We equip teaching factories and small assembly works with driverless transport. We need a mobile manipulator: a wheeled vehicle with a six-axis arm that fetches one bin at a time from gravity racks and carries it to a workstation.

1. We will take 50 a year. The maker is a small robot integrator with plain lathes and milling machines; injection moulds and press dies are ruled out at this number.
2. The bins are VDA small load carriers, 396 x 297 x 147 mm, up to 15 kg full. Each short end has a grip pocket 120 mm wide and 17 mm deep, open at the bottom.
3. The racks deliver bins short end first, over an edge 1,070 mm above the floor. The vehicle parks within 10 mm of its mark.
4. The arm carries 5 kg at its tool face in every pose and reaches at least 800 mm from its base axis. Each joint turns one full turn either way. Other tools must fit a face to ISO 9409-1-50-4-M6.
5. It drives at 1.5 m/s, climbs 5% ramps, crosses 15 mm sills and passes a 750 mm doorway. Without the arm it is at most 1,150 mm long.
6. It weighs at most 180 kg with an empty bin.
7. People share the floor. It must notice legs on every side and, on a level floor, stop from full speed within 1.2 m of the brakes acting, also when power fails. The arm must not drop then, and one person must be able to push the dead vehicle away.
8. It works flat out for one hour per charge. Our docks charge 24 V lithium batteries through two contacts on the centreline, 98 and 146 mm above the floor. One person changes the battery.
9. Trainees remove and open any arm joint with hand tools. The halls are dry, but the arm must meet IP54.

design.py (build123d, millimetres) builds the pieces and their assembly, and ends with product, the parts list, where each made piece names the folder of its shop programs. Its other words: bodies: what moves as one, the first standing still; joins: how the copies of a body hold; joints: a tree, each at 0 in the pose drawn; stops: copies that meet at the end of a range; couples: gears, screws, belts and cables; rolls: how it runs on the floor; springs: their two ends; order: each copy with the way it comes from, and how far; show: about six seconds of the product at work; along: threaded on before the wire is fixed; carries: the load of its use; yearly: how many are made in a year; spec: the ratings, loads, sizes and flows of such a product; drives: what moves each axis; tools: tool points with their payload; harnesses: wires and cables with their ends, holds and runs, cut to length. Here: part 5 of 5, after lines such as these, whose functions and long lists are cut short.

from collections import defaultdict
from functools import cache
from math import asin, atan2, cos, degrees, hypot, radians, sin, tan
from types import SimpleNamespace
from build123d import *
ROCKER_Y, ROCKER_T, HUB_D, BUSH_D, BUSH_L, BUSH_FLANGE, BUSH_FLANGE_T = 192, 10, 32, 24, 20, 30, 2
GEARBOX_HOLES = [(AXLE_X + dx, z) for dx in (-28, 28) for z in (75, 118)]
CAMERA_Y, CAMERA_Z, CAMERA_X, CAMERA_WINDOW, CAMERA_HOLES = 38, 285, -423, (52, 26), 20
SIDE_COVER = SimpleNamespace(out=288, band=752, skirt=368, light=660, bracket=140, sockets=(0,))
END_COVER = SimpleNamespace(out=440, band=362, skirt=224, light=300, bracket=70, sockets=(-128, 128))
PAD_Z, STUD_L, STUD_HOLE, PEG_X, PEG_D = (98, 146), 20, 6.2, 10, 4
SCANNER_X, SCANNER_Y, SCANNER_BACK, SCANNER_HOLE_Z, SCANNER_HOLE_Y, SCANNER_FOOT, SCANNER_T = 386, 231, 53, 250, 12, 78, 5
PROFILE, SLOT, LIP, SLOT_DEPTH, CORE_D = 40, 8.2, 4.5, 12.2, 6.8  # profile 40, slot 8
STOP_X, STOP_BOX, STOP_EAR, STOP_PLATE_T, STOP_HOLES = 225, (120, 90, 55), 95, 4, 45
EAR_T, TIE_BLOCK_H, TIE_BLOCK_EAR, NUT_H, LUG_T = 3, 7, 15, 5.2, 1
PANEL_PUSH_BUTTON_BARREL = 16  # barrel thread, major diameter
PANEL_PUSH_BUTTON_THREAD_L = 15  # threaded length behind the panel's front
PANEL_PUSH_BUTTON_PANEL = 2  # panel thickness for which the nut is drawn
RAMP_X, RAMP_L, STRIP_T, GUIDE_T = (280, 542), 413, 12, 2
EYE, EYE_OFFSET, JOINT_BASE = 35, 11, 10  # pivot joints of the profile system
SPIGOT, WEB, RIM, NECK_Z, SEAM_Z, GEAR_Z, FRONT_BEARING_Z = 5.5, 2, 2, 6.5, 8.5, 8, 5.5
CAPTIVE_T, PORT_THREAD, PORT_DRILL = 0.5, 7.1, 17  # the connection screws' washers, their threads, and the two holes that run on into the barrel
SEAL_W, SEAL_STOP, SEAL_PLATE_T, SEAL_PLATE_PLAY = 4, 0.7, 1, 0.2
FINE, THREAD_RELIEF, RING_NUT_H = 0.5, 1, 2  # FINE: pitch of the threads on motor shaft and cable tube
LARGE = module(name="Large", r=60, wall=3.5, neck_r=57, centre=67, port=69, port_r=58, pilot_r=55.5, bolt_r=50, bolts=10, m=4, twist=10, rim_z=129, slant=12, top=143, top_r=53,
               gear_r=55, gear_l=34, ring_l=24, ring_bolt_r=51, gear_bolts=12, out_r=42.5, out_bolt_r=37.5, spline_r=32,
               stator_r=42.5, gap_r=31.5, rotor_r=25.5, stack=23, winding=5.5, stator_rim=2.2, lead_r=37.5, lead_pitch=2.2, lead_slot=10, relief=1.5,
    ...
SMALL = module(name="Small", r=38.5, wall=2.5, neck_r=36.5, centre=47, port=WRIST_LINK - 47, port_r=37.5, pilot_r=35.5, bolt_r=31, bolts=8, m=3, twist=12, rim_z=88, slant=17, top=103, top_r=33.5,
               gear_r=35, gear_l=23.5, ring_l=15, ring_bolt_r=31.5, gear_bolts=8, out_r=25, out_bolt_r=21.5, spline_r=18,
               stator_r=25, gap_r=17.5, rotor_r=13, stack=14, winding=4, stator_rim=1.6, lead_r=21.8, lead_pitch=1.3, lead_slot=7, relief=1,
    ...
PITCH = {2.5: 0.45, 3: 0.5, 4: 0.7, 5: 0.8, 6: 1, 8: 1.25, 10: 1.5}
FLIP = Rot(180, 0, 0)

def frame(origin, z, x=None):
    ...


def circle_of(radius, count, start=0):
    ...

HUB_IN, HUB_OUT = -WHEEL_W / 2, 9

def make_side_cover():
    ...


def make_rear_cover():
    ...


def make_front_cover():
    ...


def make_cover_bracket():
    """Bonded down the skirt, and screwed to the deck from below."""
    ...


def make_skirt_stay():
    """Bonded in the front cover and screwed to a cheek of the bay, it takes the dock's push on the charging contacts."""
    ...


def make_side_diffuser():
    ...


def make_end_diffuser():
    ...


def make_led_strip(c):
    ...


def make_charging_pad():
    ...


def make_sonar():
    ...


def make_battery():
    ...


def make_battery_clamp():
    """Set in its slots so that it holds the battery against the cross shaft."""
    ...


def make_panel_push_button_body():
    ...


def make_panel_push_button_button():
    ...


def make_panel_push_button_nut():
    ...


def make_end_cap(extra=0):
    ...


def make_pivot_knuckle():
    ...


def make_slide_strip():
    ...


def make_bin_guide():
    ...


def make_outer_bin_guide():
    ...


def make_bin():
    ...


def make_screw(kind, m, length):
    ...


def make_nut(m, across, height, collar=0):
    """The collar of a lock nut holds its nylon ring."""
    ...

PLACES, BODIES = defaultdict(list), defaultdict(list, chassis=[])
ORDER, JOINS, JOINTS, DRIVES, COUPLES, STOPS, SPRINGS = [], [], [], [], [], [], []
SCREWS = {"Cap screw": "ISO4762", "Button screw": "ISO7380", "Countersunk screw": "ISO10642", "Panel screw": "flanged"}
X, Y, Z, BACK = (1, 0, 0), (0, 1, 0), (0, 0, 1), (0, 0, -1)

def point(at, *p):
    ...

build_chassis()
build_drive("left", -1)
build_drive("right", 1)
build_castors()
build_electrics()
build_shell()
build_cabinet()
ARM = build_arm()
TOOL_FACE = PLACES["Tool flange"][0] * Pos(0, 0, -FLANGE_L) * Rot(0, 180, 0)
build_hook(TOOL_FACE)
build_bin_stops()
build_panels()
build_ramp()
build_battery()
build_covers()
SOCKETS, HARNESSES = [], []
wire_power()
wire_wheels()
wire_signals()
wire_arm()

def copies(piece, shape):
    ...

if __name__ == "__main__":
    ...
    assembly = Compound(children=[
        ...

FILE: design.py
        *copies("Pivot knuckle", make_pivot_knuckle()),  # Pivot knuckle
        *copies("Button screw M8x25", make_screw("ISO7380", 8, 25)),  # Button screw M8x25
        *copies("Slide strip", make_slide_strip()),  # Slide strip
        *copies("Bin guide", make_bin_guide()),  # Bin guide
        *copies("Outer bin guide", make_outer_bin_guide()),  # Outer bin guide
        *copies("Ramp cap", make_end_cap(STRIP_T)),  # Ramp cap
        *copies("Cap screw M6x40", make_screw("ISO4762", 6, 40)),  # Cap screw M6x40
        *copies("Bin", make_bin()),  # Bin
        *copies("Battery", make_battery()),  # Battery
        *copies("Battery clamp", make_battery_clamp()),  # Battery clamp
        *copies("Side cover", make_side_cover()),  # Side cover
        *copies("Side diffuser", make_side_diffuser()),  # Side diffuser
        *copies("Cover bracket", make_cover_bracket()),  # Cover bracket
        *copies("Side LED strip", make_led_strip(SIDE_COVER)),  # Side LED strip
        *copies("Rear cover", make_rear_cover()),  # Rear cover
        *copies("End diffuser", make_end_diffuser()),  # End diffuser
        *copies("End LED strip", make_led_strip(END_COVER)),  # End LED strip
        *copies("Power switch", make_panel_push_button_body()),  # Power switch
        *copies("Power button", make_panel_push_button_button()),  # Power button
        *copies("Power switch nut", make_panel_push_button_nut()),  # Power switch nut
        *copies("Front cover", make_front_cover()),  # Front cover
        *copies("Skirt stay", make_skirt_stay()),  # Skirt stay
        *copies("Ultrasonic sensor", make_sonar()),  # Ultrasonic sensor
        *copies("Charging contact", make_charging_pad()),  # Charging contact
        *copies("Nut M6", make_nut(6, 10, NUT_H)),  # Nut M6
    ])


def made(material, finish, *names, **more):
    return {name: {"folder": name.lower().replace(" ", "_"), "material": material, "finish": finish, **more} for name in names}


def both(*kinds):
    return [f"{size} {kind}" for kind in kinds for size in ("Large", "Small")]


def bought(name, material, finish, grams, threads=None, **more):
    return {"bought": name, "material": material, "finish": finish, "grams": grams, **({"threads": threads} if threads else {}), **more}


def thread(m, at, depth, male=False, pitch=None):
    """From the origin of at, down its z."""
    return {"male": male, "d": m, "pitch": pitch or PITCH[m], "from": point(at), "to": point(at, 0, 0, -depth)}


def joint_parts(s, gear, motor, bearing, steady, preload, friction, grams):
    flexspline, spline, cam, stack, winding, rotor = grams
    tail, reach = Pos(0, 0, s.shaft_end), s.shaft_end - s.hub_z
    return {
        **made("steel C45", "blackened steel", f"{s.name} motor shaft", threads=[thread(2 * s.tail_r, tail, reach + FINE, True, FINE)]),
        **made("steel C45", "blackened steel", f"{s.name} encoder hub", threads=[thread(2 * s.tail_r, tail * Pos(0, 0, -THREAD_RELIEF), reach - THREAD_RELIEF, pitch=FINE)]),
        **made(ALU, "aluminium", f"{s.name} cable tube", threads=[thread(s.steady[0], Pos(0, 0, s.tube_end), s.tube_end - s.nut_z + FINE, True, FINE)]),
        f"{s.name} flexspline": bought(gear, "alloy steel", "grey steel", flexspline),
        f"{s.name} circular spline": bought(gear, "bearing steel", "bright steel", spline, [thread(s.m, p * Pos(0, 0, GEAR_Z) * FLIP, 8) for p in circle_of(s.out_bolt_r, s.gear_bolts)]),
        f"{s.name} wave generator": bought(gear, "bearing steel", "bright steel", cam),
        f"{s.name} stator": bought(motor, "laminated silicon steel", "steel", stack),
        f"{s.name} winding": bought(motor, "copper, potted", "copper", winding),
        f"{s.name} rotor": bought(motor, "steel ring with neodymium magnets", "nickel", rotor),
        f"{s.name} bearing inner": {"bought": bearing},
        f"{s.name} bearing outer": {"bought": bearing},
        f"{s.name} steady inner": bought(steady[0], "bearing steel", "steel", 0.3 * steady[1]),
        f"{s.name} steady outer": bought(steady[0], "bearing steel", "steel", 0.7 * steady[1]),
        f"{s.name} ring nut": bought(f"thin hexagon nut M{s.steady[0]} x {FINE}, {s.ring_nut} across flats", "brass", "nickel", round(s.ring_nut / 12, 1), [thread(s.steady[0], Pos(0, 0, RING_NUT_H), RING_NUT_H, pitch=FINE)]),
        f"{s.name} shaft seal": bought(f"radial shaft seal {s.seal[0]} x {s.seal[1]} x {SEAL_W}, single lip", "rubber NBR", "black rubber", round(s.seal[1] ** 2 / 480, 1)),
        f"{s.name} bearing spring": bought(preload[0], "spring steel", "steel", preload[1], flexible=True),
        f"{s.name} brake spring": bought(friction[0], "spring steel", "steel", friction[1], flexible=True),
        f"{s.name} encoder disc": bought(f"optical encoder disc {2 * s.disc_r:g}, 500 lines", "glass", "silver", round(s.disc_r ** 2 / 250, 1)),
        f"{s.name} magnet ring": bought(f"magnetic encoder ring {2 * s.disc_r:g}, absolute 18 bit", "aluminium", "dark grey", round(s.disc_r ** 2 / 45)),
    }


def screw_parts():
    parts = {}
    for name in PLACES:
        kind, _, size = name.rpartition(" ")
        if kind == "Panel screw":
            parts[name] = bought(f"button head screw {size} with a captive washer of 17", "steel", "grey steel", 6, [thread(6, Pos(), int(size[3:]), True)])
        elif kind == "Hexagon screw":
            m, length = int(size[1]), int(size[3:])
            parts[name] = bought(f"hexagon screw {size} with a captive washer of {2 * m}, ISO 10644", "steel", "zinc steel", round(m * m * (length + 3 * m) / 170, 1), [thread(m, Pos(), length - CAPTIVE_T, True)])
        elif kind in SCREWS:
            parts[name] = {"bought": f"{SCREWS[kind]} {size}"}
        elif kind == "Standoff":
            length = int(size[3:])
            parts[name] = bought(f"male-female hexagon standoff M3 x {length} + 6, 5.5 across flats, brass", "brass", "nickel", round(0.22 * length, 1),
                                 [thread(3, Pos(), 6, True), thread(3, Pos(0, 0, length), min(length - 0.5, 7))])
    return parts


ALU, SHEET_ALU, STEEL, WHITE, BLUE = "aluminium 6061-T6", "aluminium 5052-H32", "mild steel S235", "#f1f1ee", "#8cc4e0"
GEARMOTOR = "angle gear motor 24 V 200 W, 14 to 1, 230 rpm, 7 N m, with encoder, safety encoder, and spring brake of 6 N m with latching hand release and its switch"
WHEEL, CASTOR = "polyurethane drive wheel 125 x 32, bore 17 with keyway", "swivel castor, bolt hole M10, 125 x 32 rubber, 100 kg"
BUTTON = "panel push button 16 mm, momentary, flush, 3 A"
STATION, SOLENOID = "emergency stop station 120 x 90, 40 mm head, 2 NC, with reset button", "board-mount brake solenoid 48 V 2 W, stroke 3, with pin, return spring and two locating pegs"

product = {
    "name": "Mobile manipulator",
    "yearly": 50,
    "pieces": {
        **made("aluminium A356", "#7d7a76 paint", *both("housing"), "Elbow counterpart"),
        **made(ALU, "aluminium", *both("output flange", "seal plate"), "Foot", "Upper tube", "Tube flange", "Forearm tube", "Forearm end", "Tool flange",
               "Deck post", "Tie bar", "Spring guide", "Floor plate"),
        **made(ALU, "black anodised aluminium", "Top plate", "Stop plate"),
        **made("aluminium 6063-T6", "aluminium", "Low rail", "Top rail", "Short rail", "Drop rail", "Upright", "Side upright", "Short upright", "Ramp post",
               "Cross rail", "Ramp rail", "Hook stem"),
        **made(SHEET_ALU, "aluminium", *both("cover plate"), "Camera shelf", "Bin guide", "Outer bin guide"),
        **made(SHEET_ALU, "#ebecee paint", "Left panel", "Right panel", "Front panel", "Rear panel"),
        **made(SHEET_ALU, "black paint", "Well cover"),
        **made(STEEL, "#35373a paint", "Deck", "Battery bay", "Bay cheek", "Bulkhead", "Load bar", "Cross shaft", "Rocker plate", "Rocker hub", "Spring seat", "Scanner bracket"),
        **made(STEEL, "zinc steel", "Cover bracket", "Skirt stay", "Battery clamp"),
        **made("spring steel", "blackened steel", *both("brake star"), "Brake plate", "Wheel spring"),
        **made("steel C45", "blackened steel", "Brake spacer"),
        **made("ABS", f"{WHITE} plastic", "Top shell", "Side cover", "Front cover", "Rear cover"),
        **made("acrylic", "#8fdcff plastic", "Side diffuser", "End diffuser"),
        **made("PA12", f"{BLUE} paint", *both("cap")),
        **made("PA12", "white plastic", "Upper band", "Forearm band"),
        **made("PA12", "#16161c plastic", "Corner bumper", "Bin stop"),
        **made("PA12", "#343a44 plastic", "Hook socket", "Hook head"),
        **made("PA12", "#6c707a plastic", "Hook blade"),
        **made("PTFE", "black plastic", "Slide strip"),  # carbon-filled; its friction of 0.1 is well under the ramp's slope of 0.24
        **made("PTFE", "grey plastic", *both("slide ring"), flexible=True),
        **made("rubber NBR", "black rubber", *both("seam ring"), "Rocker buffer"),
        **made("foam", "black rubber", *both("gasket"), "Shell pad"),  # closed-cell EPDM
        **made("felt", "grey felt", "Battery felt"),
        **made("FR4", "green", *both("drive board"), "Tool board", "Power board"),
        **joint_parts(LARGE, "strain wave reducer, flat hollow unit 25 with crossed roller bearing, 101 to 1, 108 N m average, 157 peak",
                      "frameless torque motor 85 x 23, bore 51, 48 V, 1.5 N m at 3100 rpm", "BEARING 6805", ("thin ball bearing 6702 ZZ, 15 x 21 x 4", 4),
                      ("wave spring washer for bearing 6805, 36.6 x 30.7 x 0.4, free height 3.2, 60 N", 1),
                      ("disc spring washer, K series, 34.6 x 22.4 x 0.5, free height 1.2, 118 N", 2.1), (690, 520, 150, 290, 105, 213)),
        **joint_parts(SMALL, "strain wave reducer, flat hollow unit 14 with crossed roller bearing, 101 to 1, 11 N m average, 28 peak",
                      "frameless torque motor 50 x 14, bore 26, 48 V, 0.42 N m at 3800 rpm", "BEARING 6803", ("miniature ball bearing 679 ZZ, 9 x 14 x 4.5", 2),
                      ("wave spring washer for bearing 6000, 25.6 x 21.4 x 0.3, free height 2.5, 40 N", 0.4),
                      ("disc spring washer, K series, 23.7 x 14.3 x 0.4, free height 0.9, 80 N", 0.9), (215, 150, 36, 69, 22, 49)),
        **screw_parts(),
        "Brake solenoid": bought(SOLENOID, "zinc steel", "zinc steel", 9),
        "Brake pin": bought(SOLENOID, "hardened steel", "steel", 4),
        "Brake pin spring": bought(SOLENOID, "spring steel", "steel", 0.1, flexible=True),
        "Brake facing": bought("organic friction facing 40 x 30 x 0.5, dry, friction 0.3 to 0.4", "phenolic friction material", "#4a3c36 plastic", 0.5),
        "Snap ring": bought("snap ring for bores SB 37, 1.2 x 2.3, groove 38", "spring steel", "blackened steel", 2.3, flexible=True),
        "Read head": bought("optical encoder read head, forked, 3.3 V, 2 channels", "plastic", "#4a3c36 plastic", 3),
        "Ring reader": bought("magnetic encoder reader, board-mount, 3.3 V, absolute 18 bit", "plastic", "black plastic", 1),
        "Wire bush": bought("rubber grommet for an 8 mm hole, bore 3.4", "rubber", "black rubber", 0.2),
        "Wire sleeve": bought("push-in strain relief sleeve for a 7 mm hole, cable 2.2", "rubber", "black rubber", 0.4),
        "Grommet": bought("rubber grommet for a 20 mm hole, 20 x 15, 2 mm panel", "rubber", "black rubber", 2),
        "Deck grommet": bought("rubber grommet for a 30 mm hole, 30 x 24, 8 mm plate", "rubber", "black rubber", 3),
        "Edge strip": bought("rubber grommet strip, U-section 6 x 4.5 for 3 mm sheet, cut to 395", "rubber", "black rubber", 9),
        "Arm grommet": bought("rubber grommet for a 30 mm hole, 30 x 24, 10 mm plate", "rubber", "black rubber", 4),
        "Riser grommet": bought("rubber grommet for a 60 mm hole, bore 54", "rubber", "black rubber", 6),
        "Tie block": bought("cable tie mount 30 x 16 with an ear for M6", "PA6", "black plastic", 3),
        "Tool socket": bought("circular connector M8 A, 8 pins, panel, 30 V, 1.5 A, with leads", "brass", "nickel", 5, [thread(8, Pos(), 7, True, 1)]),
        "Left gearmotor": bought(GEARMOTOR, "aluminium", "black paint", 3600, [thread(6, frame((x, -ROCKER_Y, z), (0, -1, 0)), 12) for x, z in GEARBOX_HOLES]),
        "Right gearmotor": bought(GEARMOTOR, "aluminium", "black paint", 3600, [thread(6, frame((x, ROCKER_Y, z), Y), 12) for x, z in GEARBOX_HOLES]),
        "Gearmotor shaft": bought(GEARMOTOR, "steel", "steel", 190, [thread(6, Pos(0, 0, HUB_OUT - 0.5), 13.5)]),
        "Brake lever": bought(GEARMOTOR, "steel", "black paint", 45),
        "Drive wheel hub": bought(WHEEL, "aluminium", "#1c1e22 paint", 400),
        "Drive wheel tyre": bought(WHEEL, "polyurethane", "#1f6fa8 plastic", 160),
        "Castor head": bought(CASTOR, "zinc steel", "zinc steel", 130, [thread(10, Pos(), 17)]),
        "Castor fork": bought(CASTOR, "zinc steel", "#8b93a1 paint", 480),
        "Castor centre": bought(CASTOR, "PP", "#3c4046 plastic", 200),
        "Castor tyre": bought(CASTOR, "rubber", "#868a91 rubber", 160),
        "Pivot bush": bought("flanged sintered bronze bush 20 x 24 x 20, flange 30 x 2", "sintered bronze", "bronze", 22),
        "Thrust washer": bought("shim washer DIN 988, 20 x 28 x 1", "steel", "steel", 2.3),
        "Pivot washer": bought("large washer 6.4 x 30 x 2", "steel", "zinc steel", 10.5),
        "End washer": bought("large washer 6.4 x 24 x 2", "steel", "zinc steel", 7),
        "Battery": bought("lithium NMC battery 24 V 40 Ah with 40 A fuse and a protection circuit that watches its cells' voltage and heat", "plastic", "#23262b plastic", 9500),
        "Motor controller": bought("two-channel motor controller 24 V, 2 x 30 A, with settable current limits, stall cut-off, encoder inputs and two-channel safe torque off", "aluminium", "aluminium", 450),
        "Computer": bought("fanless computer 24 V 30 W with inertial sensor and digital inputs and outputs", "aluminium", "dark grey paint", 700),
        "Safety controller": bought("safety controller 24 V, two channels, with speed monitor for two encoders and two safe two-pole brake outputs of 1 A", "plastic", "yellow plastic", 420),
        "Router": bought("wireless router 24 V 5 W", "plastic", "white plastic", 120),
        "Contactor pair": bought("two safety contactors in series, 24 V coils, 60 A, with mirror contacts", "plastic", "grey plastic", 560),
        "Isolator": bought("battery isolator switch 48 V 100 A, two poles", "plastic", "red plastic", 160),
        "Control box": bought("arm control box 48 V DC with computer, safety board, braking energy absorber and 8 A time-lag output fuse", "steel", "#77797c paint", 15000),
        "Converter": bought("DC converter 24 V to 48 V, 600 W", "aluminium", "aluminium", 1900),
        "Laser scanner": bought("safety laser scanner 270 degrees, 24 V 8 W", "aluminium", "#121216 plastic", 1200,
                                [thread(5, frame((-SCANNER_BACK, y, SCANNER_HOLE_Z), (-1, 0, 0)), 8) for y in (-SCANNER_HOLE_Y, SCANNER_HOLE_Y)]),
        "Depth camera": bought("depth camera, USB 5 V 2 W", "aluminium", "black plastic", 70, [thread(3, Pos(0, y, -16) * FLIP, 8) for y in (-CAMERA_HOLES, CAMERA_HOLES)]),
        "Ultrasonic sensor": bought("ultrasonic sensor pair 5 V", "plastic", "grey plastic", 15),
        "Charging contact": bought("charging contact pad 30 x 22, 20 A, with M6 stud", "brass", "nickel", 15, [thread(6, Pos(), STUD_L, True)]),
        "Side LED strip": bought("RGB LED strip 24 V 6 W, 630 long", "plastic", "white plastic", 25),
        "End LED strip": bought("RGB LED strip 24 V 3 W, 270 long", "plastic", "white plastic", 11),
        "Stop box": bought(STATION, "PC", "#f5d80a plastic", 230, [thread(4, Pos(x, 0, 0) * FLIP, 8) for x in (-STOP_HOLES, STOP_HOLES)]),
        "Stop button": bought(STATION, "PA6", "#d2232a plastic", 14),
        "Reset button": bought(STATION, "PA6", "#b9b6a8 plastic", 10),
        "Stop box gland": bought(STATION, "PA6", "black plastic", 6),
        "Power switch": bought(BUTTON, "stainless steel 304", "stainless steel", 13.7, [thread(PANEL_PUSH_BUTTON_BARREL, Pos(), PANEL_PUSH_BUTTON_THREAD_L, True, 1)]),
        "Power button": bought(BUTTON, "stainless steel 304", "stainless steel", 2.3),
        "Power switch nut": bought(BUTTON, "nickel brass", "nickel", 2.4, [thread(PANEL_PUSH_BUTTON_BARREL, Pos(0, 0, -PANEL_PUSH_BUTTON_PANEL), 3, pitch=1)]),
        "Bin": bought("small load carrier 400 x 300 x 147", "PP", "#7f98b3 plastic", 1100, prop=True),
        "Gusset": bought("die-cast gusset 80 x 80 for profile 40", "aluminium", "#8d8a82 paint", 170),
        "Pivot fork": bought("pivot joint fork for profile 40", "aluminium", "aluminium", 110, [thread(6, frame((-10, 0, EYE), X), 10)]),
        "Pivot knuckle": bought("pivot joint knuckle for profile 40", "aluminium", "dark grey paint", 75),
        "End cap": bought("end cap for profile 40 x 40", "PA6", "black plastic", 6),
        "Ramp cap": bought("end cap for profile 40 with slide strip", "PA6", "black plastic", 8),
        "Hammer nut": bought("quarter-turn nut M6 for an 8 mm slot, steel", "mild steel", "zinc steel", 4.6, [thread(6, Pos(0, 0, 2.2 - LIP), 7.2)]),
        "Slot nut": bought("T-slot nut for profile, slot 8, M8, slide-in, steel", "mild steel", "zinc steel", 12, [thread(8, Pos(0, 0, 1.2 - LIP), 7.6)]),
        **{f"Lock nut M{m}": {"bought": f"ISO10511 M{m}"} for m in (3, 5, 6)},
        "Nut M6": {"bought": "ISO4032 M6"},
        "Lock washer": bought("spring lock washer M6, DIN 127 B, 6.1 x 11.8 x 1.6", "spring steel", "zinc steel", 1),
        "Washer M6": {"bought": "ISO7089 M6"},
        "Washer M8": {"bought": "ISO7089 M8"},
        "Dowel 8x20": {"bought": "ISO2338 8x20"},
        "Dowel 6x12": {"bought": "ISO2338 6x12"},
        "Dowel 4x6": {"bought": "ISO2338 4x6"},
        "Blanking plug": bought("blanking plug for a 6 mm hole", "LDPE", "white plastic", 0.2),
        "Insert M5": {"bought": "INSERT M5x10"},
    },
    "bodies": BODIES,
    "joins": JOINS,  # screws in the joints, drives and castors also get thread lock, which isn't listed
    "joints": JOINTS,
    "stops": STOPS,
    "couples": COUPLES,
    "springs": SPRINGS,
    # Stretched out with hook and payload the shoulder holds 110 N m: 2% over the reducer's average, and 47 under its peak. Wrist 1 holds 9 of its 11.
    "drives": DRIVES,
    # The arm is rated at its flange. The hook lifts nothing: rack and ramp bear a bin of 15 kg, which it draws with 15 to 45 N.
    "tools": [{"on": "Tool flange-1", "at": point(TOOL_FACE), "payload_kg": 5}],
    "rolls": {"along": [-1, 0, 0], "wheels": [["left wheel", "Drive wheel tyre-1"], ["right wheel", "Drive wheel tyre-2"], *([f"castor {n} wheel", f"Castor tyre-{n}"] for n in range(1, 5))]},
    "carries": [{"on": ["Slide strip-1", "Slide strip-2"], "newtons": 150}],
    "harnesses": HARNESSES,
    "order": ORDER,
    "show": [
        {"move": {"roll": 500}, "seconds": 1.5},
        {"move": {"base": 125, "shoulder": 20, "elbow": 10, "wrist 2": -20, "wrist 3": 180}, "seconds": 1.3},
        {"move": {"shoulder": 68, "elbow": -30, "wrist 1": 45, "wrist 2": -35, "wrist 3": 0}, "seconds": 1.2},
        {"move": {"base": 150, "shoulder": 42, "elbow": -5, "wrist 1": 35, "wrist 2": 30}, "seconds": 1.2},
        {"move": {"base": 0, "shoulder": 0, "elbow": 0, "wrist 1": 0, "wrist 2": 0}, "seconds": 1.3},
        {"move": {"roll": 800}, "seconds": 1},
    ],
    # Estimated mass: carrier 70 kg, arm 18.4, control box 15, and about 47 for cabinet, converter, ramp, bin and hook.
    "spec": {"grams": 150000, "volts": 24, "mates": [["Tool flange-1", "PCD 50"], ["Foot-1", "PCD 132"]]},
}
